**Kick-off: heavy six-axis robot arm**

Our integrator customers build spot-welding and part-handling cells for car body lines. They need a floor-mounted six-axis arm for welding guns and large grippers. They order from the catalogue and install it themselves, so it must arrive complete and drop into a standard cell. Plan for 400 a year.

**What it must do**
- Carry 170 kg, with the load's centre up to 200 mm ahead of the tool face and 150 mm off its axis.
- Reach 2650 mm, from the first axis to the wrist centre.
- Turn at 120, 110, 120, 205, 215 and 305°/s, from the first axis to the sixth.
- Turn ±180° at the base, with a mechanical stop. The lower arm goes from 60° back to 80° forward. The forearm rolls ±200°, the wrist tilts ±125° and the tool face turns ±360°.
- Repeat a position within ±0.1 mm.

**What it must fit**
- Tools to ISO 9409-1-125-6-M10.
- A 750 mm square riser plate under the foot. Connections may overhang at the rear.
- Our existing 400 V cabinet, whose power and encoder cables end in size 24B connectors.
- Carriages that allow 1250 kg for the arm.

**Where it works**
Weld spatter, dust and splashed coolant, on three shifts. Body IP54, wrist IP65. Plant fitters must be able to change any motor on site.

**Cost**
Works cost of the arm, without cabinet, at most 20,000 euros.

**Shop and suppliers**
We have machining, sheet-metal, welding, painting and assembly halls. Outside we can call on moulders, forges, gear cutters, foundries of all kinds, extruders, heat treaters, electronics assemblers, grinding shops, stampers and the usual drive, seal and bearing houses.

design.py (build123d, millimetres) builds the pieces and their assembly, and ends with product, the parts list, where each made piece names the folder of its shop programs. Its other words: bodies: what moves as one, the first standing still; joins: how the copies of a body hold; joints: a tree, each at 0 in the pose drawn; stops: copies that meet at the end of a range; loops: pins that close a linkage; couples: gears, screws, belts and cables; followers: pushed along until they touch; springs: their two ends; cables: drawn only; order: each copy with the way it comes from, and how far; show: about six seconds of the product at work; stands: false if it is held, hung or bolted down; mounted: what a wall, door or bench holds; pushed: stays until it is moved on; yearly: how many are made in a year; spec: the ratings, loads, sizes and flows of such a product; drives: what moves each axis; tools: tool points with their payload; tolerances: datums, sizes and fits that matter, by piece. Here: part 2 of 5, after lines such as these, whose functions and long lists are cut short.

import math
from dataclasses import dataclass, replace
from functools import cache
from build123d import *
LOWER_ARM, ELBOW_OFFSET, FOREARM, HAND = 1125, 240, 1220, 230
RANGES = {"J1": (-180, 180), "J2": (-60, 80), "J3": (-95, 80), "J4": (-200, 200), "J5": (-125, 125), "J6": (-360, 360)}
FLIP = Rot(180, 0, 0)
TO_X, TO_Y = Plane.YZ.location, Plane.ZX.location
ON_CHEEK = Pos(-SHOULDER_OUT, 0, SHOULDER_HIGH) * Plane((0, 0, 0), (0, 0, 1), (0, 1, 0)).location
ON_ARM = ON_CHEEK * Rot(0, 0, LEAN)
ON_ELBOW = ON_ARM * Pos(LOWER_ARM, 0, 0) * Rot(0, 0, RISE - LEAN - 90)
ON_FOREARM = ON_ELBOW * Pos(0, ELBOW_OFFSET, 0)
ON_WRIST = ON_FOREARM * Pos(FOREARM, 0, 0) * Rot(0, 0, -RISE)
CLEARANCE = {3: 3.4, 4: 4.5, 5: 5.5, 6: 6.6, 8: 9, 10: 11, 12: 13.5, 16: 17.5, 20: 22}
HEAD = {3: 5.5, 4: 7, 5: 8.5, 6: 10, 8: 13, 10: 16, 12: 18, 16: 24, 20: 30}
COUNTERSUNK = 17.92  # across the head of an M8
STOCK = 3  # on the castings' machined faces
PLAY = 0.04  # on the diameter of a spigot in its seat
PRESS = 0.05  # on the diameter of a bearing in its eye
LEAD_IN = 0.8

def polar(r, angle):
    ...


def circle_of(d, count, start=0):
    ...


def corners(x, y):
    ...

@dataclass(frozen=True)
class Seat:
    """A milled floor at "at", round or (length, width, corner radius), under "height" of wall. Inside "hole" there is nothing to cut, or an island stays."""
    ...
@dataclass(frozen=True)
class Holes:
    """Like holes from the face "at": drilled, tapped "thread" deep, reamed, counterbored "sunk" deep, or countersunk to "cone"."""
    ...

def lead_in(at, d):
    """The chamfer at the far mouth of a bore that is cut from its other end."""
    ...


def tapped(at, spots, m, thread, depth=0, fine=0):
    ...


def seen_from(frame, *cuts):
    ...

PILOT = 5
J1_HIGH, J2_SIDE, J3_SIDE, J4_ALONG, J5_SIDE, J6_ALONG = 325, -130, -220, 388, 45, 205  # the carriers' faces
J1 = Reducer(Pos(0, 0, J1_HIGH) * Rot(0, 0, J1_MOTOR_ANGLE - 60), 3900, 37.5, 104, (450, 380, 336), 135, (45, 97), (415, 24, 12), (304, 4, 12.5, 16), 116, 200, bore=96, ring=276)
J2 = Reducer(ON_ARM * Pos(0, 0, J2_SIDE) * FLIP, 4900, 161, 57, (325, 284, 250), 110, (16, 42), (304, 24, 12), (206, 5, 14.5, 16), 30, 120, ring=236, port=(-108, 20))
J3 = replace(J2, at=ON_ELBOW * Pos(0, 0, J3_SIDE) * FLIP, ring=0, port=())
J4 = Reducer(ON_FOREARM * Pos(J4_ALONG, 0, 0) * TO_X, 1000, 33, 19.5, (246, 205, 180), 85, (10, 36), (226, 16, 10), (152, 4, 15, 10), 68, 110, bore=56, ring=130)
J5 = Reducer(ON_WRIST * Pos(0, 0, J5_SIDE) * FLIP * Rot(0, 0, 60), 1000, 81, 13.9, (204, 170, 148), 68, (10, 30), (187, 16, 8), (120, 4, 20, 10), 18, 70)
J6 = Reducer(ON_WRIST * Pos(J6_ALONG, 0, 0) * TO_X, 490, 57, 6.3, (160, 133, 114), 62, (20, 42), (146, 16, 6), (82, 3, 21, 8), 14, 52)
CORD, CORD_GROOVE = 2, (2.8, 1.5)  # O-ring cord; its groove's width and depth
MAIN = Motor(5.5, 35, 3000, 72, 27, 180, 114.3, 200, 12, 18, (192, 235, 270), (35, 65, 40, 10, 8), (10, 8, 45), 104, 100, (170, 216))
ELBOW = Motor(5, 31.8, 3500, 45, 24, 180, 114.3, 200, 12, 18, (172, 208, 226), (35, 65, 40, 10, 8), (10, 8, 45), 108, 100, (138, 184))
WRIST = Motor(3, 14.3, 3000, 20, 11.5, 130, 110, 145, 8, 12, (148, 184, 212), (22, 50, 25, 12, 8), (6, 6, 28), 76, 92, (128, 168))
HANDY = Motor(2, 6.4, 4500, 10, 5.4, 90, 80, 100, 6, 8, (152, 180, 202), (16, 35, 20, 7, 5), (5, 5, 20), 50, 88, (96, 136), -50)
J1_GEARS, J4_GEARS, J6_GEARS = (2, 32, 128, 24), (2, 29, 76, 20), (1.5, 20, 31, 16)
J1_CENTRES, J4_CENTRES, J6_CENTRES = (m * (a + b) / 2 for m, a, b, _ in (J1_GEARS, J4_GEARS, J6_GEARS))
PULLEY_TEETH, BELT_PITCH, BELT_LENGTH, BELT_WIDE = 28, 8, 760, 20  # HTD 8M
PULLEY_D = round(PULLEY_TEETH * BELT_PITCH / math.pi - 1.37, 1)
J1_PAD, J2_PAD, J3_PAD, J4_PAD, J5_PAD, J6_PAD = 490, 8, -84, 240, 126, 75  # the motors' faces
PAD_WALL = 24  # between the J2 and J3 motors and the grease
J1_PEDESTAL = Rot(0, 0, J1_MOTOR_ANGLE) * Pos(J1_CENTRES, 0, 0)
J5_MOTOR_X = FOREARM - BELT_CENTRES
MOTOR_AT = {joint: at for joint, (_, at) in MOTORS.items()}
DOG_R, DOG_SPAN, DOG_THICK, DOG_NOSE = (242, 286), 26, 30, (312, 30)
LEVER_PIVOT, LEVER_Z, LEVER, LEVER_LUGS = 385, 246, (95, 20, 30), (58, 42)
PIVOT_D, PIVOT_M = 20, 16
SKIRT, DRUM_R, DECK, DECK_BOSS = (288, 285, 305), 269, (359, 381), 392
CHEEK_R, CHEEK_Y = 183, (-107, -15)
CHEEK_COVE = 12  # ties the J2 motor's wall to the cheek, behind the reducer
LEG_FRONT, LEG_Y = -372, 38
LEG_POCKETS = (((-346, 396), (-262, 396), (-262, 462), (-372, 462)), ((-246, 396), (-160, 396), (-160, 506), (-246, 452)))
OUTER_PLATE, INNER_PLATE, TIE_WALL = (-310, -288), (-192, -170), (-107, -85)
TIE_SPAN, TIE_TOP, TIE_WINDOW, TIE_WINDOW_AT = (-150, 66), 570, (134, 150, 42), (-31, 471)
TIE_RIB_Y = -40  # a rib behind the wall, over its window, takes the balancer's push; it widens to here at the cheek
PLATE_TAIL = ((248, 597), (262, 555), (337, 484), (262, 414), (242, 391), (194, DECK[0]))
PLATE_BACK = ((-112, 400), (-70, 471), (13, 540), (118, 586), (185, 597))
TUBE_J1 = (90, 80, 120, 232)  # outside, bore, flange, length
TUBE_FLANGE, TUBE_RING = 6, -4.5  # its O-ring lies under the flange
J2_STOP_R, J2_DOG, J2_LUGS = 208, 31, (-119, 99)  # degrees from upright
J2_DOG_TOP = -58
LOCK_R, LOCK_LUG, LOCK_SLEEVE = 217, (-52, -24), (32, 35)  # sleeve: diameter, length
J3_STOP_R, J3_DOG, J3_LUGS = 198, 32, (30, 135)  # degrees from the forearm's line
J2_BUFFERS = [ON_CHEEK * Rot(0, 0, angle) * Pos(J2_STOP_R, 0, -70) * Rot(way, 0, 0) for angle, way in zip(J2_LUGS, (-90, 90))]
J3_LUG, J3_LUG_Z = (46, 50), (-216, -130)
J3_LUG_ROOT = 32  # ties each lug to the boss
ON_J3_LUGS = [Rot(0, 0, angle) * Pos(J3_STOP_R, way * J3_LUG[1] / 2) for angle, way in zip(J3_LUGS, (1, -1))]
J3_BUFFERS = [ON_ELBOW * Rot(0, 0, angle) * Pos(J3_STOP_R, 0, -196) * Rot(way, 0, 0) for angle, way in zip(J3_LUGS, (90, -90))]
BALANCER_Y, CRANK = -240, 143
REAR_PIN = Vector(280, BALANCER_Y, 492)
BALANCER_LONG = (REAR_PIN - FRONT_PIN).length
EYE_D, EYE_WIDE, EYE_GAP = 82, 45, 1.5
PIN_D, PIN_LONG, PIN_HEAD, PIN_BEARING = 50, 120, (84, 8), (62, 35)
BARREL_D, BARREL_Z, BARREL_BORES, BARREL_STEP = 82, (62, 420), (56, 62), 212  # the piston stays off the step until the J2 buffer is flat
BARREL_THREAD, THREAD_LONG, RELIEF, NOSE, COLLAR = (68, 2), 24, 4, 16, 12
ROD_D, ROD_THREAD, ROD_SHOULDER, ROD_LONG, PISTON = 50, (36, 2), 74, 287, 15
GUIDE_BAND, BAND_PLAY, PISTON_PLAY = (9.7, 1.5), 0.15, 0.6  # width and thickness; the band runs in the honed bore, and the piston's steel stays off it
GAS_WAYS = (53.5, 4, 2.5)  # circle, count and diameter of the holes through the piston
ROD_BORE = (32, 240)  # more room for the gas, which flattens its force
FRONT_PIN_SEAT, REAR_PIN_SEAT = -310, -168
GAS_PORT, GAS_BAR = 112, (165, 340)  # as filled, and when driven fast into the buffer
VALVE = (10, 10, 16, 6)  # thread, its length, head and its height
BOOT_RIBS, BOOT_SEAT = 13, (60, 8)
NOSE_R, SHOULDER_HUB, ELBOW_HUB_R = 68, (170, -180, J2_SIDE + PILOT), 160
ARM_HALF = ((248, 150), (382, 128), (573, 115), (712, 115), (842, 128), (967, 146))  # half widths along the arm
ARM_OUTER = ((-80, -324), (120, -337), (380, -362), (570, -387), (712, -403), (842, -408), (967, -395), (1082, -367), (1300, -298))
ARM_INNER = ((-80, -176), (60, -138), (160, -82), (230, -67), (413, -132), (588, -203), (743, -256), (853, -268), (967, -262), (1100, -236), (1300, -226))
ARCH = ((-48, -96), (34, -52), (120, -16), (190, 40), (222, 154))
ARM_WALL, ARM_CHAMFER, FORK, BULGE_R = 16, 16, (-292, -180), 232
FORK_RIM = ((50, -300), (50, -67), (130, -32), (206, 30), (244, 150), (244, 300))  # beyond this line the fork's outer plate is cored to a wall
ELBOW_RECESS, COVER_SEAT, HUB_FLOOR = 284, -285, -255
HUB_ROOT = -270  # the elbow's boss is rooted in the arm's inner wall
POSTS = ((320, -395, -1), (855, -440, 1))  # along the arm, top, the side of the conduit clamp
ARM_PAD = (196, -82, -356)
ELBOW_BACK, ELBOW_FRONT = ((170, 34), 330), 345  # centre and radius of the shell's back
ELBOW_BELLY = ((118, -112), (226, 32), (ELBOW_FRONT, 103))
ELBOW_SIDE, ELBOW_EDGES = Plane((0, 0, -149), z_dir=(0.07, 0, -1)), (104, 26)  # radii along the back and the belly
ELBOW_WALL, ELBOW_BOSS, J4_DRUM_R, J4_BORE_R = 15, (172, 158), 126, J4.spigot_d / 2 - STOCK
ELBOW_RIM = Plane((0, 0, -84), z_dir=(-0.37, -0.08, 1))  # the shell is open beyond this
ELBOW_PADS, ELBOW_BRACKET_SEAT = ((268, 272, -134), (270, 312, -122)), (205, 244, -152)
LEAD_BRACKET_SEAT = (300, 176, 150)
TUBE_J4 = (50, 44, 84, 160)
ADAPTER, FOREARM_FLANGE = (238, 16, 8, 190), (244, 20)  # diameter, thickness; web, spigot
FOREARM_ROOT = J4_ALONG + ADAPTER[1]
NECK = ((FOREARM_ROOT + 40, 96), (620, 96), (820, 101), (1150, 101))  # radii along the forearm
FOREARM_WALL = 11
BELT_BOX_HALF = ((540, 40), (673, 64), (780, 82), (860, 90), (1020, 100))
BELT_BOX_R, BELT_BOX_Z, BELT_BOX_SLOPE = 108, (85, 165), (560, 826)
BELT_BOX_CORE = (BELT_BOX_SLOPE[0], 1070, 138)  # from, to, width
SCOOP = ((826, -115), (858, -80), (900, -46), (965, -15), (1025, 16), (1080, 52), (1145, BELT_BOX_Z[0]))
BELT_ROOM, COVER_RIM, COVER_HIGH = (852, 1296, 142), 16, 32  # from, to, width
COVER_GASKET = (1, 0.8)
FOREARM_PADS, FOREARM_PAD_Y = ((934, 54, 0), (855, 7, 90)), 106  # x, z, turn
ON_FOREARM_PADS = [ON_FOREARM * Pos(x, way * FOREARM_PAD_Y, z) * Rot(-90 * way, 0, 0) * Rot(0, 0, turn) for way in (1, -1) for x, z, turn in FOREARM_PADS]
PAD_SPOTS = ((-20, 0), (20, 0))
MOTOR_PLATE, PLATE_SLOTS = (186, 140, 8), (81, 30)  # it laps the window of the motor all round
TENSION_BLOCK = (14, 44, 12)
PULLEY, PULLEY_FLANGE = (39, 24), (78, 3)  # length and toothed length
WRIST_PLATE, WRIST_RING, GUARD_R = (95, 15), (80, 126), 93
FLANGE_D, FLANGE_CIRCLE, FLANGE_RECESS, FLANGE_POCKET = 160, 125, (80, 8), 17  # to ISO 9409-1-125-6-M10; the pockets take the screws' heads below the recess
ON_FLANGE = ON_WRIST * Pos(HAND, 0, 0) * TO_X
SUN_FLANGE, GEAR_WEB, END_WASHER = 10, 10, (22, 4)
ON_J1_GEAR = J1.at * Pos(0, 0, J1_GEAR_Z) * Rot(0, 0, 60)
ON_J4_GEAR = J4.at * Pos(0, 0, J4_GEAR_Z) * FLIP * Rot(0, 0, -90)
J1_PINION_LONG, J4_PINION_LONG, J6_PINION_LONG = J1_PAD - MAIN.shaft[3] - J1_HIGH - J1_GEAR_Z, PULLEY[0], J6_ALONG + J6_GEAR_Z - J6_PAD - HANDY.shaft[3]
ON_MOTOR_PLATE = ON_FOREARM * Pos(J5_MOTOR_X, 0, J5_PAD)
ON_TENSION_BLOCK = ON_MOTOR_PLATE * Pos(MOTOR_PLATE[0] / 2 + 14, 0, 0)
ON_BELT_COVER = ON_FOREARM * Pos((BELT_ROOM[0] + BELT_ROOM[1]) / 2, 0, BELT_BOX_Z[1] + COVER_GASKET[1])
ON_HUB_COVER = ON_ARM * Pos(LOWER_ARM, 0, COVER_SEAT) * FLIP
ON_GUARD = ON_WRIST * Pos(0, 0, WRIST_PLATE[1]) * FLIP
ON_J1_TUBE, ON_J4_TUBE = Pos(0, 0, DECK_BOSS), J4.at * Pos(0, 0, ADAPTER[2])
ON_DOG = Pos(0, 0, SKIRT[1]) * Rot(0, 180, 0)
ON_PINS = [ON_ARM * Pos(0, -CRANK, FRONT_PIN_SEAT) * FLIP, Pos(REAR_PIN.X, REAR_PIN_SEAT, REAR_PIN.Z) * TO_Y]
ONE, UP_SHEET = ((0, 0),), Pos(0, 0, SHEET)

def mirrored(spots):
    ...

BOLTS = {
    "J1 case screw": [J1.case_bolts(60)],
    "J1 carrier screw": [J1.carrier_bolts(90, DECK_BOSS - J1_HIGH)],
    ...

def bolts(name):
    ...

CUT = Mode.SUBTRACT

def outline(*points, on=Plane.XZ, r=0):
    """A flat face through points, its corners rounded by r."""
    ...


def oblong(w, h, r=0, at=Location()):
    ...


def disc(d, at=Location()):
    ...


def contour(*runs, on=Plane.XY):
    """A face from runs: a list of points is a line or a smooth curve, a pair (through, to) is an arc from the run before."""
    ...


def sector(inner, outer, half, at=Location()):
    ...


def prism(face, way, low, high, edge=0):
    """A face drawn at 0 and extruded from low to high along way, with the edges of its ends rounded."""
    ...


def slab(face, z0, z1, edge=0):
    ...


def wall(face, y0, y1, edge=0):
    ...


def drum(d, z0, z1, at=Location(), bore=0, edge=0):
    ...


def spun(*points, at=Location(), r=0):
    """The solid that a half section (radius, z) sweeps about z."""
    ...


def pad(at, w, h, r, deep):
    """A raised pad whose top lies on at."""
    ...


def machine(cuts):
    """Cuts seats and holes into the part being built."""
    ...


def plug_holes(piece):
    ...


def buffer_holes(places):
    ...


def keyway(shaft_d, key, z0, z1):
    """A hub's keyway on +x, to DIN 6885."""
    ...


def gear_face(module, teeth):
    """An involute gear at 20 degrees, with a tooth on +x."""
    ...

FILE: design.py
# ---------------------------------------------------------------- Turret
@cache
def turret_casting():
    skirt_r, skirt_low, skirt_high = SKIRT
    low, high = DECK
    hub_z = J1_HIGH - PILOT - STOCK
    with BuildPart() as turret:
        # Drum with its skirt, hollowed from below round the hub that sits on the reducer
        revolve(outline((0, DECK_BOSS + STOCK), (172, DECK_BOSS + STOCK), (180, high), (DRUM_R, high), (DRUM_R, skirt_high + 20), (skirt_r, skirt_high), (skirt_r, skirt_low - STOCK),
                        (246, skirt_low - STOCK), (246, low - 8), (238, low), (194, low), (186, low - 8), (184, hub_z), (0, hub_z)), Axis.Z)
        add(slab(outline((LEG_FRONT + 4, LEG_Y), (LEG_FRONT + 4, CHEEK_Y[0]), (-322, CHEEK_Y[0]), (-110, OUTER_PLATE[0] + 2), (190, OUTER_PLATE[0] + 2), (200, INNER_PLATE[1] - 2), (60, 0), (-150, LEG_Y), on=Plane.XY), low, high))
        # Cheek round the J2 reducer, on a ribbed leg
        add(drum(2 * CHEEK_R, CHEEK_Y[0] - STOCK, CHEEK_Y[1] + STOCK, ON_CHEEK, edge=7))
        add(drum(278, CHEEK_Y[1] - 5, J2_PAD + STOCK, ON_CHEEK, edge=3))
        fillet(turret.edges(Select.NEW), 3)
        leg_side = prism(outline((-200, low), (LEG_Y, low), (LEG_Y, high + 6), (CHEEK_Y[1], 462), (CHEEK_Y[1], 620), (-200, 620), on=Plane.YZ), (1, 0, 0), -500, 0)
        add(wall(outline((LEG_FRONT + 10, low), (LEG_FRONT + 10, high), (-410, 495), (-300, 600), (-126, 590), (-120, low)), -56, LEG_Y) & leg_side)
        fillet(turret.edges(Select.NEW), 4)
        add(wall(outline((LEG_FRONT, low), (LEG_FRONT, high + 6), (-426, 502), (-398, 506), (-348, 404), (-318, high - 2), (-318, low), r=5), CHEEK_Y[0], LEG_Y) & leg_side)
        add(prism(outline((-50, high - 5), (-105, high - 5), (-105, 400), (-84, 470), (-50, 470), on=Plane.YZ), (1, 0, 0), -244, -224))
        fillet(turret.edges(Select.NEW), 4)
        for pocket in LEG_POCKETS:
            add(wall(outline(*pocket, r=12), -32, LEG_Y + 5), mode=CUT)
        for y in (24, -28, -80):
            add(wall(outline((LEG_FRONT + 6, low + 2), (-math.sqrt(skirt_r**2 - y**2) - 2, skirt_low + 8), (-258, skirt_low + 8), (-258, low + 2)), y - 8, y + 8))
        # Stop lugs, and the pad of the zero mark
        for angle, way in zip(J2_LUGS, (-1, 1)):
            lug = outline((170, 0), (J2_STOP_R + 20, 0), (J2_STOP_R + 20, 30 * way), (170, 62 * way), on=Plane.XY, r=4)
            add(slab(lug, -88, -40).moved(ON_CHEEK * Rot(0, 0, angle)))
        add(slab(outline((165, -34), (LOCK_R + 23, -24), (LOCK_R + 23, 24), (165, 34), on=Plane.XY, r=6), *LOCK_LUG).moved(ON_CHEEK))  # for the lock screw
        add(wall(outline((-436, 740), (-436, 786), (-380, 786), (-380, 740), r=3), -52, -24))
        fillet(turret.edges(Select.NEW), 3)
        # Balancer bracket: a ribbed wall from the cheek, and two plates round the rod's eye
        start, end = TIE_SPAN
        knee, lintel = ((52, TIE_WALL[0]), (end, TIE_WALL[1])), TIE_WINDOW_AT[1] + TIE_WINDOW[1] / 2
        add(wall(outline((start, high - 5), (end, high - 5), (end, 598), (-30, TIE_TOP), (start, TIE_TOP)), *TIE_WALL))
        add(wall(oblong(*TIE_WINDOW, Plane.XZ.location * Pos(*TIE_WINDOW_AT)), TIE_WALL[0] - 1, TIE_WALL[1] + 1), mode=CUT)
        add(slab(outline((start, TIE_WALL[0]), *knee, (start, TIE_RIB_Y), on=Plane.XY), lintel, TIE_TOP))
        add(slab(outline(*knee, (140, INNER_PLATE[1]), (124, INNER_PLATE[0]), on=Plane.XY), high - 5, 598))
        tail = outline((124, low), (124, 597), *PLATE_TAIL)
        add(wall(tail.fillet_2d(22, [v for v in tail.vertices() if v.X > 200]), *INNER_PLATE))
        plate = contour(Edge.make_spline(list(PLATE_BACK), [polar(1, 66), (1, 0)]), *[[a, b] for a, b in zip((PLATE_BACK[-1], *PLATE_TAIL, (-112, low)), (*PLATE_TAIL, (-112, low), PLATE_BACK[0]))], on=Plane.XZ)
        add(wall(plate.fillet_2d(18, [v for v in plate.vertices() if v.X > 190]), *OUTER_PLATE, edge=4))
        add(wall(oblong(118, 108, 52, Pos(42, 0, 448) * Plane.XZ.location), OUTER_PLATE[0] - 1, OUTER_PLATE[1] + 1), mode=CUT)
        add(wall(outline((150, high - 5), (172, high - 5), (172, 428), (150, 428)), OUTER_PLATE[1] - 5, INNER_PLATE[0] + 5))
        on_pin = Pos(REAR_PIN.X, 0, REAR_PIN.Z) * TO_Y
        add(drum(72, OUTER_PLATE[1] - 5, BALANCER_Y - EYE_WIDE / 2 - EYE_GAP, on_pin))
        add(drum(72, BALANCER_Y + EYE_WIDE / 2 + EYE_GAP, INNER_PLATE[0] + 2, on_pin))
        add(drum(PIN_HEAD[0] + 2, INNER_PLATE[0] + 2, REAR_PIN_SEAT, on_pin))
        # Pedestal of the J1 motor, and the room of the J1 gears
        add(drum(112, hub_z + 5, J1_PAD - 50, J1_PEDESTAL))
        loft([disc(112, J1_PEDESTAL * Pos(0, 0, J1_PAD - 50)), disc(164, J1_PEDESTAL * Pos(0, 0, J1_PAD - 26))])
        add(slab(oblong(170, 170, 14, J1_PEDESTAL), J1_PAD - 26, J1_PAD + STOCK))
        add(drum(268, hub_z - 10, low + 8, edge=4), mode=CUT)
        add(drum(80, J1_HIGH + 8, J1_PAD + 10, J1_PEDESTAL), mode=CUT)
        add(drum(TUBE_J1[0] - 2 * STOCK, hub_z, DECK_BOSS + 10), mode=CUT)
        bore_r, floor = J2.spigot_d / 2 - STOCK, J2_PAD - PAD_WALL
        add(spun((0, CHEEK_Y[0] - 10), (bore_r, CHEEK_Y[0] - 10), (bore_r, floor - CHEEK_COVE), (bore_r - CHEEK_COVE, floor), (0, floor), at=ON_CHEEK), mode=CUT)
        add(drum(MAIN.spigot_d - 2 * STOCK, -30, 20, ON_CHEEK), mode=CUT)
    return turret.part


def turret_cuts():
    on_pin = Pos(REAR_PIN.X, 0, REAR_PIN.Z) * TO_Y
    sunk_flange = J2_SIDE + J2.flange[1] - CHEEK_Y[0]
    return [
        Seat(Pos(0, 0, SKIRT[1]) * FLIP, 2 * SKIRT[0] + 4, hole=488),
        *J1.carrier_seats(374, 264),
        Seat(ON_J1_TUBE * Pos(0, 0, STOCK + 1) * FLIP, TUBE_J1[0], DECK_BOSS + STOCK + 1 - DECK[0] - 8, TUBE_J1[0] - 2 * STOCK, True),
        lead_in(ON_J1_TUBE, TUBE_J1[0]),
        Seat(ON_J1_TUBE, TUBE_J1[2] + 4, hole=TUBE_J1[0] - 2 * STOCK),
        *MAIN.seats(MOTOR_AT["J1"], 182, 80),
        bolts("J1 carrier screw").through(STOCK),
        bolts("J1 tube screw").tapped(),
        bolts("J1 motor screw").tapped(),
        bolts("Dog screw").tapped(),
        bolts("Lock screw").tapped(31, 33),
        Seat(ON_CHEEK * Pos(0, 0, CHEEK_Y[0]) * FLIP, 2 * CHEEK_R - 2, hole=J2.flange_d - 4),
        Seat(J2.seat, J2.flange_d + 2, sunk_flange, J2.spigot_d - 2 * STOCK),
        J2.case_seats(0, J2.length - 2 - J2.flange[1])[1],
        Seat(MOTOR_AT["J2"] * FLIP, 282, hole=MAIN.spigot_d - 2 * STOCK),
        *MAIN.through_bore(MOTOR_AT["J2"], PAD_WALL),
        bolts("J2 case screw").through(STOCK),
        bolts("J2 motor screw").tapped(15, 18),  # blind, so that no grease gets by
        Holes(ON_PINS[1], ONE, PIN_D, PIN_LONG + 3, ream=True),
        BOLTS["Pin screw"][1].tapped(),
        tapped(on_pin * Pos(0, 0, OUTER_PLATE[0]) * FLIP, circle_of(36, 2), 10, 12, 24),  # to push the pin out
        Holes(on_pin * Pos(0, 0, OUTER_PLATE[0]) * FLIP, ONE, 6, 16),
        tapped(Pos(160, OUTER_PLATE[0], 541) * Plane.XZ.location, ((-19, 0), (19, 0)), 12, 14),
        bolts("Turret bracket screw").tapped(),
        *buffer_holes(J2_BUFFERS),
        *plug_holes("Turret"),
    ]


def make_turret():
    with BuildPart() as turret:
        add(turret_casting())
        machine(turret_cuts())
    return turret.part


# ---------------------------------------------------------------- Lower arm
def arm_plan(inset):
    """The arm seen along its axes: the nose round the balancer pin, the waist, the elbow hub and the arch."""
    nose, hub = NOSE_R - inset, ELBOW_HUB_R - inset
    on_nose = lambda angle: Vector(0, -CRANK) + polar(nose, angle)
    halves = [(x, half - inset) for x, half in ARM_HALF]
    front = Edge.make_spline([on_nose(-75), *mirrored(halves), (LOWER_ARM, -hub)], [polar(1, 15), (1, 0)])
    rear_foot = (ARCH[-1][0], ARCH[-1][1] - inset)
    rear = Edge.make_spline([(LOWER_ARM, hub), *halves[:0:-1], rear_foot], [(-1, 0), polar(1, 169)])
    arch = Edge.make_spline([rear_foot, *ARCH[:0:-1][1:], on_nose(120)], [polar(1, -98), polar(1, 210)])
    return contour(front, ((LOWER_ARM + hub, 0), (LOWER_ARM, hub)), rear, arch, (on_nose(200), on_nose(-75)))


def arm_side(inset):
    """The arm seen from the front: it bows outward, and its foot swells in over the cheek."""
    outer, inner = [(x, z + inset) for x, z in ARM_OUTER], [(x, z - inset) for x, z in ARM_INNER[::-1]]
    return contour(outer, [outer[-1], inner[0]], inner, [inner[-1], outer[0]], on=Plane.XZ)


@cache
def lower_arm_casting():
    hub_r, hub_out, hub_in = SHOULDER_HUB
    on_elbow, on_pin = Pos(LOWER_ARM, 0), Pos(0, -CRANK)
    with BuildPart() as arm:
        add(slab(arm_plan(0), -450, -40) & wall(arm_side(0), -300, 300))
        outer_face = min(arm.faces(), key=lambda face: face.center().Z)
        chamfer(outer_face.edges(), ARM_CHAMFER)
        # Shoulder hub, tied to the arm by a web, and the room in which the cheek turns
        add(drum(2 * hub_r, hub_out, hub_in + STOCK, edge=4))
        add(slab(outline((0, -190), (300, -120), (300, 132), (60, 156), on=Plane.XY), hub_out, hub_in - 1))
        add(spun((0, hub_in + STOCK), (hub_r + 26, hub_in + STOCK), (BULGE_R + 4, -90), (BULGE_R + 26, -50), (0, -50)), mode=CUT)
        add(slab(sector(hub_r + 5, BULGE_R + 12, 40, Rot(0, 0, 60)), hub_in + 1, 0), mode=CUT)
        add(slab(sector(J2_STOP_R - 16, BULGE_R + 10, J2_DOG), hub_in - 8, J2_DOG_TOP))
        # Hollow, the balancer's fork, and the hole in the front wall
        hollow = slab(arm_plan(ARM_WALL), -450, -40) & wall(arm_side(ARM_WALL), -300, 300)
        nose_and_rim = slab(outline((-200, FORK_RIM[0][1]), *FORK_RIM, (-200, FORK_RIM[-1][1]), on=Plane.XY, r=20), -450, FORK[0])
        add(hollow.cut(drum(2 * BULGE_R + 64, hub_out, 0), drum(2 * ELBOW_HUB_R + 10, -450, 0, on_elbow), nose_and_rim, slab(oblong(400, 600, at=on_elbow * Pos(100, 0)), -450, 0)), mode=CUT)
        add(slab(outline((-100, -205), (-30, -182), (20, -186), (200, -130), (296, 100), (296, 200), (-100, 200), on=Plane.XY), *FORK), mode=CUT)
        add(drum(76, -40, 40, Pos(72, -190, -210) * Rot(0, 0, 15) * Rot(90, 0, 0)), mode=CUT)
        add(drum(76, FORK[0] - 5, BALANCER_Y - EYE_WIDE / 2 - EYE_GAP, on_pin))
        add(drum(76, BALANCER_Y + EYE_WIDE / 2 + EYE_GAP, FORK[1] + 5, on_pin))
        # Elbow hub: the boss on the reducer, its dog, and the covered recess of its screws
        add(spun((0, HUB_ROOT), (ELBOW_HUB_R - 8, HUB_ROOT), (ELBOW_HUB_R - 10, -226), (140, J3_SIDE + PILOT + STOCK), (0, J3_SIDE + PILOT + STOCK), at=on_elbow))
        add(slab(sector(J3_STOP_R - 18, J3_STOP_R + 18, J3_DOG, on_elbow * Rot(0, 0, 180)), -272, -194))
        add(spun((0, COVER_SEAT - STOCK), (ELBOW_RECESS / 2 - 3, COVER_SEAT - STOCK), (ELBOW_RECESS / 2, COVER_SEAT - 8), (ELBOW_RECESS / 2 + 2, -420), (0, -420), at=on_elbow), mode=CUT)
        add(drum(238, COVER_SEAT - 20, HUB_FLOOR - STOCK, on_elbow), mode=CUT)
        for place in bolts("Hub cover screw").places():
            add(drum(16, HUB_FLOOR, COVER_SEAT - STOCK, Pos(*tuple((ON_ARM.inverse() * place).position)[:2])))
        # Posts for the conduit, and the accessory pad
        for x, top, _ in POSTS:
            add(pad(Pos(x, 0, top) * FLIP * Rot(0, 0, 90), 84, 34, 17, -top - (356 if x < 500 else 400) + 6))
            fillet(arm.edges(Select.NEW), 5)
        add(pad(Pos(*ARM_PAD) * FLIP, 62, 52, 5, 22))
        fillet(arm.edges(Select.NEW), 4)
    return arm.part


def lower_arm_cuts():
    return seen_from(
        ON_ARM,
        *J2.carrier_seats(2 * SHOULDER_HUB[0] + 4, 0),
        bolts("J2 carrier screw").tapped(),
        *J3.carrier_seats(290, 0),
        Seat(ON_HUB_COVER, ELBOW_RECESS - 8),
        Seat(ON_ARM * Pos(LOWER_ARM, 0, HUB_FLOOR) * FLIP, 236, hole=181, island=True),
        bolts("J3 carrier screw").through(),
        bolts("Hub cover screw").tapped(),
        Seat(ON_PINS[0], PIN_HEAD[0] + 4, 28),
        Holes(ON_PINS[0], ONE, PIN_D, PIN_LONG + 3, ream=True),
        BOLTS["Pin screw"][0].tapped(),
        *[group.tapped() for group in BOLTS["Arm bracket screw"]],
        tapped(ON_ARM * Pos(*ARM_PAD) * FLIP, corners(18, 12), 6, 10),
        Holes(ON_ARM * Pos(LOCK_R, 0, J2_DOG_TOP), ONE, CLEARANCE[20], 32),  # for the lock screw
        *plug_holes("Lower arm"),
    )


def make_lower_arm():
    with BuildPart() as arm:
        add(lower_arm_casting())
        machine(lower_arm_cuts())
    return arm.part


# ---------------------------------------------------------------- Elbow housing
def elbow_shell(inset):
    """A round back and a hollow belly, joined by the side that faces the lower arm."""
    (x, y), r = ELBOW_BACK[0], ELBOW_BACK[1] - inset
    foot, middle, top = (Vector(p) + Vector(-0.6, 0.8) * inset for p in ELBOW_BELLY)
    crown, tail = (ELBOW_FRONT, y + r), (x - r, y - 60)
    plan = contour([crown, (x, y + r)], (Vector(x, y) + polar(r, 135), (x - r, y)), [(x - r, y), tail], [tail, foot], Edge.make_three_point_arc(foot, middle, top), [top, crown])
    with BuildPart() as shell:
        add(slab(plan, -200, 140 + inset))
        add(beyond(ELBOW_SIDE, -inset), mode=CUT)
        side = lambda: min(shell.faces(), key=lambda face: face.center().Z).edges()
        fillet([edge for edge in side() if edge.center().X < 300 and edge.center().Y > 0.9 * edge.center().X], ELBOW_EDGES[0] - inset)
        fillet(side().sort_by_distance(middle + (0, 0, -140))[0], ELBOW_EDGES[1] - inset)
    return shell.part


def beyond(plane, offset=0):
    return slab(oblong(2000, 2000), offset, offset + 800).moved(plane.location)


@cache
def elbow_casting():
    on_j4 = Pos(0, ELBOW_OFFSET) * TO_X
    on_pinion = on_j4 * Pos(0, J4_CENTRES)
    j3_face, j4_face = J3_SIDE + J3.flange[1], J4_ALONG - J4.flange[1]
    with BuildPart() as elbow:
        add(elbow_shell(0))
        add(elbow_shell(ELBOW_WALL).cut(beyond(Plane.YZ, J4_PAD)), mode=CUT)
        add(elbow_shell(ELBOW_WALL) & slab(oblong(88, 240, at=Pos(J4_PAD + 42, 120)), -96, 200), mode=CUT)
        add(beyond(ELBOW_RIM), mode=CUT)
        # The window for the harness, the hole in the belly, and the pocket of the J4 plug
        add(slab(outline((236, 286), (139, 272), (18, 232), (-40, 300), (-40, 420), (236, 420), on=Plane.XY, r=16), -200, 100).cut(beyond(ELBOW_RIM, -40)), mode=CUT)
        add(slab(oblong(92, 50, 25), -30, 30).moved(Pos(243, 52, -62) * Rot(0, 0, 38) * Rot(90, 0, 0)), mode=CUT)
        add(slab(outline((262, 140), (322, 126), (330, 236), (256, 236), on=Plane.XY, r=14), -160, -112), mode=CUT)
        # Bosses round the two reducers, and the pad of the J4 motor
        add(spun((0, j3_face - STOCK), (ELBOW_BOSS[0] - 3, j3_face - STOCK), (ELBOW_BOSS[0], j3_face + 2), (ELBOW_BOSS[0] - 4, -128), (ELBOW_BOSS[1], J3_PAD - 4), (ELBOW_BOSS[1] - 8, J3_PAD + STOCK), (0, J3_PAD + STOCK)))
        add(drum(2 * J4_DRUM_R, J4_PAD + 2, j4_face + STOCK, on_j4).cut(slab(oblong(70, 110, at=Pos(291, 181)), -160, -112)))
        add(drum(96, J4_PAD + 2, 318, on_pinion, edge=8))
        add(slab(oblong(130, 130, 12), J4_PAD - STOCK, J4_PAD + 22).moved(on_pinion))
        add(drum(84, J4_PAD - STOCK, J4_PAD + 5, on_j4))
        # Stop lugs, zero pad, lifting lug and accessory pads
        for on_lug in ON_J3_LUGS:
            add(pad(on_lug * Pos(0, 0, J3_LUG_Z[0]) * FLIP, *J3_LUG, 5, J3_LUG_Z[1] - J3_LUG_Z[0]))
            add(slab(oblong(J3_LUG_ROOT, J3_LUG[1], at=on_lug * Pos(-J3_LUG_ROOT, 0)), j3_face + 4, J3_LUG_Z[1]))
        add(slab(oblong(32, 32, 4, Rot(0, 0, J3_LUGS[0]) * Pos(J3_STOP_R, 28)), -220, -203), mode=CUT)
        add(pad(Pos(*polar(181, -56), -188) * Rot(0, 0, -56) * FLIP, 28, 30, 3, 40))
        add(pad(Pos(314, 390, -44) * Rot(-90, 0, 0), 46, 26, 8, 44))
        fillet(elbow.edges(Select.NEW), 3)
        add(pad(Pos(335, 92, -36) * Rot(0, 0, 22) * Rot(90, 0, 0), 22, 56, 4, 16))
        for spot in ELBOW_PADS:
            add(pad(Pos(*spot) * FLIP, 60, 22, 11, 34))
        add(pad(Pos(*ELBOW_BRACKET_SEAT) * FLIP, 62, 26, 13, 22))
        add(pad(Pos(*LEAD_BRACKET_SEAT), 46, 22, 11, 60))
        add(pad(Pos(-ELBOW_BOSS[0] - 1, 0, -146) * Rot(0, -90, 0), 36, 50, 4, 14))  # to stand on in the mill
        add(slab(oblong(ELBOW.square + 8, ELBOW.square + 48, 12, Pos(0, -20)), J3_PAD + STOCK, 100), mode=CUT)
        # Gear rooms
        add(drum(J3.spigot_d - 2 * STOCK, j3_face - 10, J3_PAD - PAD_WALL - STOCK), mode=CUT)
        add(drum(ELBOW.spigot_d - 2 * STOCK, j3_face, 0), mode=CUT)
        add(drum(2 * J4_BORE_R, J4_PAD + 22, j4_face + 10, on_j4, edge=4), mode=CUT)
        add(drum(70, J4_PAD - 10, 305, on_pinion), mode=CUT)
        add(drum(TUBE_J4[0] + 6, J4_PAD - 10, j4_face, on_j4), mode=CUT)
    return elbow.part


def elbow_cuts():
    return seen_from(
        ON_ELBOW,
        J3.case_seats(J3.flange_d + 6, 0)[0],
        Seat(J3.at * Pos(0, 0, -J3.length - 2), J3.spigot_d, J3.length + 2 - J3.flange[1], ELBOW.spigot_d - 2 * STOCK, True),
        bolts("J3 case screw").tapped(),
        ELBOW.seats(MOTOR_AT["J3"], 184, 0)[0],
        *ELBOW.through_bore(MOTOR_AT["J3"], PAD_WALL),
        bolts("J3 motor screw").tapped(15, 18),  # blind, so that no grease gets by
        J4.case_seats(2 * J4_DRUM_R + 4, 0)[0],
        Seat(J4.at * Pos(0, 0, -J4.length - 2), J4.spigot_d, J4.length + 2 - J4.flange[1], 2 * J4_BORE_R, True),
        bolts("J4 case screw").tapped(),
        *WRIST.seats(MOTOR_AT["J4"], 134, 70),
        Seat(ON_FOREARM * Pos(J4_PAD + 8, 0) * TO_X * FLIP, TUBE_J4[0] + 15, 8 + STOCK, TUBE_J4[0] + 6, True),
        bolts("J4 motor screw").tapped(),
        *[tapped(ON_ELBOW * Pos(*spot) * FLIP, ((-19, 0), (19, 0)), 6, 10) for spot in ELBOW_PADS],
        bolts("Elbow bracket screw").tapped(),
        bolts("Lead bracket screw").tapped(),
        *buffer_holes(J3_BUFFERS),
        *plug_holes("Elbow housing"),
    )


def make_elbow_housing():
    with BuildPart() as elbow:
        add(elbow_casting())
        machine(elbow_cuts())
    return elbow.part


# ---------------------------------------------------------------- Forearm
def belt_box_plan(inset=0):
    halves = [(x, half - inset) for x, half in BELT_BOX_HALF]
    r = BELT_BOX_R - inset
    lower = Edge.make_spline([*mirrored(halves), (FOREARM, -r)], [polar(1, -13), (1, 0)])
    upper = Edge.make_spline([(FOREARM, r), *halves[::-1]], [(-1, 0), polar(1, 193)])
    return contour(lower, ((FOREARM + r, 0), (FOREARM, r)), upper, [halves[0], mirrored(halves)[0]])


def belt_room(grow):
    """The outline of the belt's room about its middle: round at the wrist, squarer round the motor."""
    half, r, corner = BELT_ROOM[2] / 2 + grow, (BELT_ROOM[1] - BELT_ROOM[0]) / 2 + grow, 36 + grow
    bend = lambda side: (Vector(corner - r, side * (half - corner)) + polar(corner, side * 135))
    return contour([(corner - r, -half), (r - half, -half)], ((r, 0), (r - half, half)), [(r - half, half), (corner - r, half)],
                   (bend(1), (-r, half - corner)), [(-r, half - corner), (-r, corner - half)], (bend(-1), (corner - r, -half)))


def belt_box_side(inset=0):
    top = BELT_BOX_Z[1] + STOCK - inset
    return outline((520, 0), (1400, 0), (1400, top), (BELT_BOX_SLOPE[1], top), (BELT_BOX_SLOPE[0], 88 - inset), (520, 70 - inset))


def neck(inset, start, end):
    """The forearm's tube about x, between the corners given for its two ends."""
    line = [(r - inset, x) for x, r in NECK]
    line = line[: 3 if inset else 4]
    corners_ = [line[-1], *end, *start, line[0]]
    return Solid.revolve(contour(line, *[[a, b] for a, b in zip(corners_, corners_[1:])], on=Plane.XZ), 360, Axis.Z).moved(TO_X)

@cache
def forearm_casting():
    flange_r, root, flange_top = FOREARM_FLANGE[0] / 2, FOREARM_ROOT - STOCK, FOREARM_ROOT + FOREARM_FLANGE[1]
    on_j5 = Pos(FOREARM, 0)
    j5_face = J5_SIDE + J5.flange[1]
    with BuildPart() as forearm:
        add(slab(belt_box_plan(), 0, 200) & wall(belt_box_side(), -200, 200))
        add(neck(0, [(0, root), (flange_r, root), (flange_r, flange_top - 2), (flange_r - 2, flange_top), (100, flange_top), (97, flange_top + 5)], [(0, NECK[-1][0])]))
        # The scoop in which the wrist swings and the J5 motor lies
        add(wall(contour(list(SCOOP), [SCOOP[-1], (1400, SCOOP[-1][1])], [(1400, SCOOP[-1][1]), (1400, SCOOP[0][1])], [(1400, SCOOP[0][1]), SCOOP[0]], on=Plane.XZ), -200, 200), mode=CUT)
        for end in RANGES["J5"]:
            add(drum(2 * WRIST_RING[0] + 10, 100, 300, on_j5 * Rot(0, 0, end) * TO_X), mode=CUT)
        add(drum(J5.flange_d + 4, j5_face - STOCK, BELT_BOX_Z[0] + 5, on_j5))
        add(neck(FOREARM_WALL, [(0, FOREARM_ROOT - 20), (84, FOREARM_ROOT - 20)], [(89, 980), (76, 1050), (45, 1098), (0, 1108)]), mode=CUT)
        start, end, wide = BELT_BOX_CORE
        add(slab(oblong(end - start, wide, 60, Pos((start + end) / 2, 0)), 0, J5_PAD - 16) & wall(belt_box_side(FOREARM_WALL), -200, 200) & slab(belt_box_plan(FOREARM_WALL), -10, 200), mode=CUT)
        # Belt room, the window of the motor's flange, and the hand hole behind the cover
        add(slab(belt_room(0).moved(Pos(sum(BELT_ROOM[:2]) / 2, 0)), J5_PAD + STOCK, 200), mode=CUT)
        add(slab(oblong(WRIST.square + 10, WRIST.square + 3, 8, Pos(J5_MOTOR_X, 0)), 0, J5_PAD + 10), mode=CUT)
        add(slab(oblong(104, 72, 36, Pos(752, 0)), 60, 200), mode=CUT)
        add(drum(64, J5_PAD, J5_PAD + 8, on_j5))
        add(drum(J5.spigot_d - 2 * STOCK, j5_face - 10, J5_SIDE + J5.length, on_j5), mode=CUT)
        add(beyond(Plane.YZ, FOREARM + BELT_BOX_R - 1), mode=CUT)  # a flat to stand on in the mill
        # Accessory pads above and below, and the pads of the J5 and J4 zero marks
        for way in (1, -1):
            for x, z, turn in FOREARM_PADS:
                add(pad(Pos(x, way * FOREARM_PAD_Y, z) * Rot(-90 * way, 0, 0) * Rot(0, 0, turn), 62, 22, 11, 14))
        add(pad(Pos(1140, -78, j5_face + 1) * FLIP, 26, 22, 2, 14))
        add(pad(Pos(flange_top - 9, flange_r + 12, -14) * Rot(-90, 0, 0), 16, 24, 3, 16))
    return forearm.part


def forearm_cuts():
    root = J4.at * Pos(0, 0, ADAPTER[1]) * FLIP
    return seen_from(
        ON_FOREARM,
        Seat(root, FOREARM_FLANGE[0] + 4, hole=164),
        Seat(root * Pos(0, 0, -PILOT), ADAPTER[3], PILOT, 164, True),
        replace(bolts("Forearm screw").through(), cone=COUNTERSUNK),
        J5.case_seats(J5.flange_d + 6, 0)[0],
        Seat(J5.at * Pos(0, 0, -J5.length - 3), J5.spigot_d, J5.length + 3 - J5.flange[1], 0, True),
        bolts("J5 case screw").tapped(),
        Seat(ON_BELT_COVER * Pos(16, 0, -COVER_GASKET[1]), (570, 236, 12)),
        Seat(ON_MOTOR_PLATE * Pos(16, 0), (MOTOR_PLATE[0] + 42, MOTOR_PLATE[1] + 5, 32), BELT_BOX_Z[1] - J5_PAD),
        Seat(ON_FOREARM * Pos(FOREARM, 0, J5_PAD + 1), 40, 7, 0, True),
        Holes(ON_FOREARM * Pos(FOREARM, 0, J5_PAD + 1), ONE, 28, 14),
        bolts("Motor plate screw").tapped(),
        bolts("Tension block screw").tapped(),
        bolts("Belt cover screw").tapped(),
        bolts("Forearm bracket screw").tapped(),
        *[tapped(at, PAD_SPOTS, 6, 8) for at in ON_FOREARM_PADS[1:]],
        *plug_holes("Forearm"),
    )


def make_forearm():
    with BuildPart() as forearm:
        add(forearm_casting())
        machine(forearm_cuts())
    return forearm.part


@cache
def belt_cover_casting():
    ring = lambda grow, z: belt_room(grow).moved(Pos(0, 0, z))
    with BuildPart() as cover:
        loft([ring(COVER_RIM, -STOCK), ring(COVER_RIM - 0.5, 7), ring(5, 9), ring(2, COVER_HIGH - 5), ring(-4, COVER_HIGH)], ruled=True)
        loft([ring(0, -STOCK), ring(-4, COVER_HIGH - 8), ring(-7, COVER_HIGH - 6)], ruled=True, mode=CUT)
    return cover.part


def belt_cover_cuts():
    return [Seat(Location() * FLIP, (BELT_ROOM[1] - BELT_ROOM[0] + 44, BELT_ROOM[2] + 44, 12)), *seen_from(ON_BELT_COVER, bolts("Belt cover screw").through(20))]


def make_belt_cover():
    with BuildPart() as cover:
        add(belt_cover_casting())
        machine(belt_cover_cuts())
    return cover.part


# ---------------------------------------------------------------- Wrist
@cache
def wrist_casting():
    plate_r, plate_z = WRIST_PLATE
    ring_r, ring_x = WRIST_RING
    on_pinion = TO_X * Pos(0, -J6_CENTRES)
    j6_face = J6_ALONG - J6.flange[1]
    with BuildPart() as wrist:
        plan = contour([polar(plate_r, -84), (150, -ring_r + 6)], [(150, -ring_r + 6), (150, ring_r - 6)], [(150, ring_r - 6), polar(plate_r, 84)], ((-plate_r, 0), polar(plate_r, -84)))
        add(slab(plan, plate_z - STOCK, J5_SIDE + PILOT + STOCK).cut(slab(oblong(100, 300, at=Pos(160, 0)), J5_SIDE - 8, 100)))
        add(drum(2 * ring_r, ring_x, j6_face + STOCK, TO_X, edge=2))
        loft([oblong(76, 84, 24, on_pinion * Pos(0, 5, J6_PAD + 8)), oblong(92, 104, 40, TO_X * Pos(0, -20, 104)), oblong(124, 126, 58, TO_X * Pos(0, -6, ring_x + 2))])
        add(slab(oblong(HANDY.square + 4, HANDY.square + 4, 8), J6_PAD - STOCK, J6_PAD + 12).moved(on_pinion))
        for y in (24, -24):
            add(wall(outline((J6_PAD + 10, -50), (J6_PAD + 10, -83), (ring_x + 2, -62), (ring_x + 2, -50)), y - 4, y + 4))
        add(drum(20, -84, -50, Pos(108, 0)))
        fillet(wrist.edges(Select.NEW), 3)
        add(beyond(Plane.ZY, plate_r - 1), mode=CUT)  # a flat to stand on in the mill
        # Room of the J6 gears
        add(drum(58, 104, j6_face + 10, TO_X), mode=CUT)
        add(drum(42, J6_PAD - 10, j6_face + 10, on_pinion), mode=CUT)
    return wrist.part


def wrist_cuts():
    return seen_from(
        ON_WRIST,
        *J5.carrier_seats(2 * WRIST_PLATE[0] + 28, 0),
        Seat(ON_GUARD * Pos(J6_PAD - 88, 0), (176, 2 * WRIST_PLATE[0] + 14, 12)),
        bolts("J5 carrier screw").through(11),
        *[group.tapped() for group in BOLTS["Guard screw"]],
        J6.case_seats(2 * WRIST_RING[0] + 4, 0)[0],
        Seat(J6.at * Pos(0, 0, -J6.length - 2), J6.spigot_d, J6.length + 2 - J6.flange[1], 58, True),
        bolts("J6 case screw").tapped(),
        *HANDY.seats(MOTOR_AT["J6"], 2 * (J6_CENTRES + WRIST_PLATE[1]), 42),
        bolts("J6 motor screw").tapped(),
        tapped(ON_WRIST * Pos(108, 0, -84) * FLIP, ONE, 6, 10),
        *plug_holes("Wrist body"),
    )


def make_wrist_body():
    with BuildPart() as wrist:
        add(wrist_casting())
        machine(wrist_cuts())
    return wrist.part


# ---------------------------------------------------------------- Turned pieces: a half section (radius, z), then holes
def bar_section(d, z0, z1, lead=LEAD_IN):
    """The outside of a round step, with both its edges broken."""
    return [(d / 2 - lead, z0), (d / 2, z0 + lead), (d / 2, z1 - lead), (d / 2 - lead, z1)]


def tool_flange_section():
    """Outside and inside, each from the back to the face."""
    back, r, pilot = J6_ALONG - HAND - PILOT, FLANGE_D / 2, J6.carrier_d / 2
    return bar_section(FLANGE_D, back, 0, 1), [(pilot + LEAD_IN, back), (pilot, back + LEAD_IN), (pilot, back + PILOT), (0, back + PILOT), (0, 0)]


def tool_flange_cuts():
    recess, deep = FLANGE_RECESS
    return [
        Seat(Pos(0, 0, -deep), recess, deep, fit=True),
        tapped(Location(), circle_of(FLANGE_CIRCLE, 6), 10, 16, 21),
        Holes(Location(), (polar(FLANGE_CIRCLE / 2, 30),), 10, 14, ream=True),
        *seen_from(ON_FLANGE, bolts("Flange screw").through(FLANGE_POCKET)),
    ]


def make_tool_flange():
    circle, count, step, _ = J6.carrier_holes
    with BuildPart() as flange:
        add(turned_piece(*tool_flange_section(), tool_flange_cuts()))
        # The heads of each group share one pocket
        add([slab(sector(circle / 2 - 5, circle / 2 + 5, step * (count - 1) / 2, Rot(0, 0, 120 * k)), -FLANGE_POCKET, 1) for k in range(3)], mode=CUT)
    return flange.part


def adapter_section():
    d, thick, web, spigot = ADAPTER
    top, pilot, well = thick + PILOT - 0.5, J4.carrier_d / 2, 87
    spigot_r, bore_r = (spigot - PLAY) / 2, TUBE_J4[0] / 2
    outside = [*bar_section(d, -PILOT, thick), (spigot_r, thick), (spigot_r, top - LEAD_IN), (spigot_r - LEAD_IN, top)]
    return outside, [(pilot + LEAD_IN, -PILOT), (pilot, LEAD_IN - PILOT), (pilot, 0), (bore_r, 0), (bore_r, web - LEAD_IN), (bore_r + LEAD_IN, web), (well, web), (well, top)]


def adapter_cuts():
    return seen_from(J4.at, bolts("J4 carrier screw").through(), bolts("Forearm screw").tapped(25, 28), bolts("J4 tube screw").tapped(10, 12))


def turned_piece(outside, inside, cuts=()):
    with BuildPart() as piece:
        revolve(outline(*inside[::-1], *outside), Axis.Z)
        machine(cuts)
    return piece.part


def make_j4_adapter():
    return turned_piece(*adapter_section(), adapter_cuts())


def tube_section(sizes):
    """A cable tube hangs from its flange, with an O-ring under that. Both mouths are eased for the cables, and the tip for the lip seal."""
    d, bore, flange, long = sizes
    r, floor, low, high = (d - PLAY) / 2, d / 2 - CORD_GROOVE[1], TUBE_RING - CORD_GROOVE[0] / 2, TUBE_RING + CORD_GROOVE[0] / 2
    outside = [(r - 1, -long), (r, 3 - long), (r, low), (floor, low), (floor, high), (r, high), (r, 0), *bar_section(flange, 0, TUBE_FLANGE, 0.5)]
    return outside, [(bore / 2 + 1, -long), (bore / 2, 1 - long), (bore / 2, TUBE_FLANGE - 2), (bore / 2 + 2, TUBE_FLANGE)]


def j1_tube_cuts():
    return seen_from(ON_J1_TUBE, bolts("J1 tube screw").through(past=1))


def j4_tube_cuts():
    return seen_from(ON_J4_TUBE, bolts("J4 tube screw").through(past=1))


def make_j1_cable_tube():
    return turned_piece(*tube_section(TUBE_J1), j1_tube_cuts())


def make_j4_cable_tube():
    return turned_piece(*tube_section(TUBE_J4), j4_tube_cuts())


# ---------------------------------------------------------------- Gears and pulleys
def tip_d(module, teeth):
    return module * (teeth + 2)


def pinion_section(gears, motor, long, hub_d, sunk=0):
    """A pinion's blank, from the motor shaft's collar. A long one has a blind bore and a hole for its screw."""
    module, teeth, _, wide = gears
    shaft_r, seat, screw_r = motor.shaft[0] / 2, motor.shaft[1] - motor.shaft[3], CLEARANCE[motor.shaft[4]] / 2
    outside = [(hub_d / 2 - 0.5, 0), (hub_d / 2, 0.5), (hub_d / 2, long - wide), (tip_d(module, teeth) / 2, long - wide), (tip_d(module, teeth) / 2, long)]
    inside = [(shaft_r + 0.5, 0), (shaft_r, 0.5)]
    if long <= seat + 1:
        return outside, [*inside, (shaft_r, long)]
    head_r = HEAD[motor.shaft[4]] / 2 + 1
    return outside, [*inside, (shaft_r, seat + 3), (screw_r, seat + 3), *([(screw_r, long - sunk), (head_r, long - sunk), (head_r, long)] if sunk else [(screw_r, long)])]


def keyed_length(motor):
    return (motor.shaft[1] - motor.shaft[3] + motor.key[2]) / 2 + 1


def toothed(section, module, teeth, z0, z1, cuts=(), keyway_cut=None):
    with BuildPart() as gear:
        add(turned_piece(*section, cuts))
        add(drum(tip_d(module, teeth) + 4, z0, z1).cut(slab(gear_face(module, teeth), z0 - 1, z1 + 1)), mode=CUT)
        if keyway_cut:
            add(keyway_cut, mode=CUT)
    return gear.part


PINIONS = {"J1": (J1_GEARS, MAIN, J1_PINION_LONG, 54, 10), "J4": (J4_GEARS, WRIST, J4_PINION_LONG, 40), "J6": (J6_GEARS, HANDY, J6_PINION_LONG, 26)}


def pinion(joint):
    gears, motor, long, *_ = PINIONS[joint]
    reach = long if joint == "J4" else keyed_length(motor)
    return toothed(pinion_section(*PINIONS[joint]), *gears[:2], long - gears[3], long, keyway_cut=keyway(motor.shaft[0], motor.key, 0, reach))


def make_j1_pinion():
    return pinion("J1")


def make_j4_pinion():
    return pinion("J4")


def make_j6_pinion():
    return pinion("J6")


def wheel_section(gears, bore, dished=True):
    module, _, teeth, wide = gears
    r, rim = tip_d(module, teeth) / 2, module * teeth / 2 - 6 * module
    return [(r, 0), (r, wide)], [(bore / 2 + 0.5, 0), (bore / 2, 0.5), *([(bore / 2, GEAR_WEB), (rim, GEAR_WEB), (rim, wide)] if dished else [(bore / 2, wide)])]


def j1_gear_cuts():
    return seen_from(ON_J1_GEAR, bolts("J1 gear screw").through())


def j4_gear_cuts():
    return seen_from(ON_J4_GEAR, bolts("J4 gear screw").through())


def make_j1_centre_gear():
    return toothed(wheel_section(J1_GEARS, J1.sun_d), J1_GEARS[0], J1_GEARS[2], 0, J1_GEARS[3], j1_gear_cuts())


def make_j4_centre_gear():
    return toothed(wheel_section(J4_GEARS, J4.sun_d), J4_GEARS[0], J4_GEARS[2], 0, J4_GEARS[3], j4_gear_cuts())


def make_j6_gear():
    return toothed(wheel_section(J6_GEARS, HANDY.shaft[0], False), J6_GEARS[0], J6_GEARS[2], 0, J6_GEARS[3], keyway_cut=keyway(HANDY.shaft[0], HANDY.key, 0, J6_GEARS[3]))


PULLEY_GROOVE = (5.2, 3.4)


def pulley_section():
    long, teeth_long = PULLEY
    flange_d, flange = PULLEY_FLANGE
    rim, bore_r = long - teeth_long, WRIST.shaft[0] / 2
    outside = [(19.5, 0), (20, 0.5), (20, rim - flange), (flange_d / 2, rim - flange), (flange_d / 2, rim), (PULLEY_D / 2, rim), (PULLEY_D / 2, long)]
    return outside, [(bore_r + 0.5, 0), (bore_r, 0.5), (bore_r, long)]


@cache
def make_pulley():
    wide, deep = PULLEY_GROOVE
    with BuildPart() as pulley:
        add(turned_piece(*pulley_section()))
        with BuildSketch(Plane.XY.offset(PULLEY[0])):
            with PolarLocations(PULLEY_D / 2 - deep + wide / 2 + 5, PULLEY_TEETH):
                SlotCenterToCenter(10, wide)
        extrude(amount=-PULLEY[1], mode=CUT)
        add(keyway(WRIST.shaft[0], WRIST.key, 0, PULLEY[0]), mode=CUT)
    return pulley.part


def motor_plate_cuts():
    motor_holes = seen_from(ON_MOTOR_PLATE, bolts("J5 motor screw").tapped(11))[0]
    return [Seat(Pos(0, 0, MOTOR_PLATE[2] + 0.5) * FLIP, WRIST.spigot_d, MOTOR_PLATE[2] + 0.5, WRIST.spigot_d - 2, True), replace(motor_holes, depth=13)]


def motor_plate_blank():
    slots = [oblong(CLEARANCE[8] + 5, CLEARANCE[8], CLEARANCE[8] / 2, Pos(*spot)) for spot in corners(*PLATE_SLOTS)]
    return oblong(*MOTOR_PLATE[:2], 30).cut(disc(WRIST.spigot_d - 2), *slots).face()


def make_motor_plate():
    with BuildPart() as plate:
        extrude(motor_plate_blank(), MOTOR_PLATE[2], (0, 0, 1))
        machine(motor_plate_cuts())
    return plate.part


ON_JACK = Pos(TENSION_BLOCK[0] / 2, 0, 5) * TO_X


def tension_block_cuts():
    return [*seen_from(ON_TENSION_BLOCK, bolts("Tension block screw").through(past=1)), tapped(ON_JACK, ONE, 6, TENSION_BLOCK[0] + 3, TENSION_BLOCK[0] + 5)]


def make_tension_block():
    with BuildPart() as block:
        Box(*TENSION_BLOCK, align=(Align.CENTER, Align.CENTER, Align.MIN))
        machine(tension_block_cuts())
    return block.part


# ---------------------------------------------------------------- J1 stop
def dog_plan():
    inner, outer = DOG_R
    reach, wide = DOG_NOSE
    plan = sector(inner, outer, DOG_SPAN).fuse(oblong(reach - inner - 10, wide, at=Pos((reach + inner + 10) / 2, 0))).clean().face()
    return plan.fillet_2d(6.5, plan.vertices())


def dog_cuts():
    return seen_from(ON_DOG, bolts("Dog screw").through(past=1))


def make_stop_dog():
    with BuildPart() as dog:
        extrude(dog_plan(), DOG_THICK, (0, 0, 1))
        machine(dog_cuts())
    return dog.part


def lever_plan():
    reach, wide, _ = LEVER
    plan = disc(44).fuse(oblong(reach, wide, wide / 2, Pos(-reach / 2, 0))).clean().face()
    return plan.fillet_2d(11, [v for v in plan.vertices() if -30 < v.X < -10])


def lever_cuts():
    return [Holes(Pos(0, 0, LEVER[2]), ONE, PIVOT_D, LEVER[2] + 2, ream=True)]


def make_stop_lever():
    with BuildPart() as lever:
        extrude(lever_plan(), LEVER[2], (0, 0, 1))
        machine(lever_cuts())
    return lever.part


# ---------------------------------------------------------------- Balancer: a nitrogen plunger that pushes
THREAD_R, RELIEF_R = BARREL_THREAD[0] / 2, BARREL_THREAD[0] / 2 - 1.6
BACK_RING_AT, BACK_RING_WIDE = THREAD_LONG + NOSE / 2, 1.4  # from the barrel's end; the ring shuts the nose's gap on the side away from the gas
SEAL_AT = BACK_RING_AT + BACK_RING_WIDE + CORD_GROOVE[0] / 2
ROD_SEAL, ROD_SEAL_Z = (58, 6.3), -8  # diameter and width of the seal's housing, to ISO 5597, and its place in the gland's collar
ROD_END = BALANCER_LONG - ROD_SHOULDER
BAND_D, BAND_Z = BARREL_BORES[1] - BAND_PLAY, ROD_LONG + PISTON / 2


def barrel_section():
    z0, z1 = BARREL_Z
    front, rear = (d / 2 for d in BARREL_BORES)
    mouth = lambda z, way, bore: [(THREAD_R, z), (THREAD_R, z + way * THREAD_LONG), (THREAD_R + 0.3, z + way * THREAD_LONG), (THREAD_R + 0.3, z + way * (THREAD_LONG + RELIEF)), (bore + 1, z + way * (THREAD_LONG + RELIEF)), (bore, z + way * (THREAD_LONG + RELIEF + 2))]
    return bar_section(BARREL_D, z0, z1, 1), [*mouth(z0, 1, front), (front, BARREL_STEP), (rear, BARREL_STEP), *mouth(z1, -1, rear)[::-1]]


ON_GAS_PORT = Pos(0, 0, GAS_PORT) * Rot(90, 0, 0) * Pos(0, 0, BARREL_D / 2 - 2)


def barrel_cuts():
    return [Holes(ON_GAS_PORT * Pos(0, 0, 2), ONE, 4, 16, sunk=2, sunk_d=18), tapped(ON_GAS_PORT, ONE, VALVE[0], VALVE[1] + 5, VALVE[1] + 8)]


def make_balancer_barrel():
    return turned_piece(*barrel_section(), barrel_cuts())


def plug_section(bore):
    """What screws into an end of the barrel, from its collar on: relief, thread, and the nose with its back-up ring and O-ring."""
    r, groove = bore / 2 - 0.05, (BACK_RING_AT, SEAL_AT + CORD_GROOVE[0] / 2)
    floor = bore / 2 - CORD_GROOVE[1]
    return [(BARREL_D / 2, -COLLAR), (BARREL_D / 2, 0), (RELIEF_R, 0), (RELIEF_R, RELIEF), (THREAD_R, RELIEF), (THREAD_R, THREAD_LONG - 1), (THREAD_R - 1, THREAD_LONG), (r, THREAD_LONG),
            (r, groove[0]), (floor, groove[0]), (floor, groove[1]), (r, groove[1]), (r, THREAD_LONG + NOSE - 1), (r - 1, THREAD_LONG + NOSE)]


def gland_section():
    r, floor, end = ROD_D / 2, ROD_SEAL[0] / 2, THREAD_LONG + NOSE
    groove = [(r, ROD_SEAL_Z), (floor, ROD_SEAL_Z), (floor, ROD_SEAL_Z + ROD_SEAL[1]), (r, ROD_SEAL_Z + ROD_SEAL[1])]
    seat_r, tip = BOOT_SEAT[0] / 2, -COLLAR - BOOT_SEAT[1]
    return [(seat_r - 1, tip), (seat_r, tip + 1), (seat_r, -COLLAR), *plug_section(BARREL_BORES[1])], [(r + 1, tip), (r, tip + 1), *groove, (r, end - 1), (r + 1, end)]


def gland_cuts():
    return [Holes(Pos(0, 0, -COLLAR) * FLIP, circle_of(72, 2), 5, 6)]  # for a pin spanner


def make_balancer_gland():
    return turned_piece(*gland_section(), gland_cuts())


def rod_section():
    """From the shoulder on the rear eye. The piston only stops the rod and carries the guide band: gas lies on both its sides."""
    r, piston, thread = (ROD_D - 0.05) / 2, (BARREL_BORES[1] - PISTON_PLAY) / 2, ROD_THREAD[0] / 2
    floor, half = BAND_D / 2 - GUIDE_BAND[1], GUIDE_BAND[0] / 2 + 0.1
    lands = bar_section(2 * piston, ROD_LONG, ROD_LONG + PISTON, 0.5)
    return [(thread - 1, -THREAD_LONG), (thread, 1 - THREAD_LONG), (thread, -RELIEF), (thread - 1.6, -RELIEF), (thread - 1.6, 0), (r - 1, 0), (r, 3), (r, ROD_LONG),
            *lands[:2], (piston, BAND_Z - half), (floor, BAND_Z - half), (floor, BAND_Z + half), (piston, BAND_Z + half), *lands[2:]]


def rod_cuts():
    circle, count, d = GAS_WAYS
    return [Holes(Pos(0, 0, ROD_LONG + PISTON), circle_of(circle, count), d, PISTON + 0.5)]


def make_balancer_rod():
    (d, deep), end = ROD_BORE, ROD_LONG + PISTON
    return turned_piece(rod_section(), [(0, -THREAD_LONG), (0, end - deep), (d / 2, end - deep), (d / 2, end)], rod_cuts())


def eye_cuts():
    return [Seat(Pos(-EYE_WIDE / 2 - 1, 0) * TO_X, PIN_BEARING[0] - PRESS, EYE_WIDE + 1, fit=True), lead_in(Pos(-EYE_WIDE / 2, 0) * TO_X * FLIP, PIN_BEARING[0] - PRESS)]


def eye_plan(neck):
    r = EYE_D / 2
    return contour([(r, neck), (r, 0)], ((0, -r), (-r, 0)), [(-r, 0), (-r, neck)], [(-r, neck), (r, neck)], on=Plane.YZ)


EYE_BAR = 95  # the round that holds the eye's flat head
FRONT_NECK, REAR_NECK, REAR_SHANK = BARREL_Z[0] - COLLAR, 46, 64


def front_eye_section():
    return [(EYE_BAR / 2, -EYE_D / 2 - 1), (EYE_BAR / 2, FRONT_NECK - 2), (BARREL_D / 2, FRONT_NECK - 2), *[(r, z + BARREL_Z[0]) for r, z in plug_section(BARREL_BORES[0])[1:]]]


def rear_eye_section():
    thread, floor = ROD_THREAD[0] / 2, ROD_SHOULDER - THREAD_LONG - 8
    return ([(EYE_BAR / 2, -EYE_D / 2 - 1), (EYE_BAR / 2, REAR_NECK - 2), (REAR_SHANK / 2, REAR_NECK - 2), (REAR_SHANK / 2, ROD_SHOULDER - 1), (REAR_SHANK / 2 - 1, ROD_SHOULDER)],
            [(0, floor), (thread - 1, floor), (thread - 1, floor + 2), (thread + 0.3, floor + 2), (thread + 0.3, floor + 7), (thread, floor + 7), (thread, ROD_SHOULDER)])


def eye(outside, inside, neck):
    with BuildPart() as piece:
        revolve(outline(*inside[::-1], (0, outside[0][1]), *outside), Axis.Z)
        add(drum(EYE_BAR + 2, -EYE_D, neck).cut(prism(eye_plan(neck + 1), (1, 0, 0), -EYE_WIDE / 2, EYE_WIDE / 2)), mode=CUT)
        machine(eye_cuts())
    return piece.part


def make_front_eye():
    return eye(front_eye_section(), [(0, front_eye_section()[-1][1])], FRONT_NECK)


def make_rear_eye():
    return eye(*rear_eye_section(), REAR_NECK)
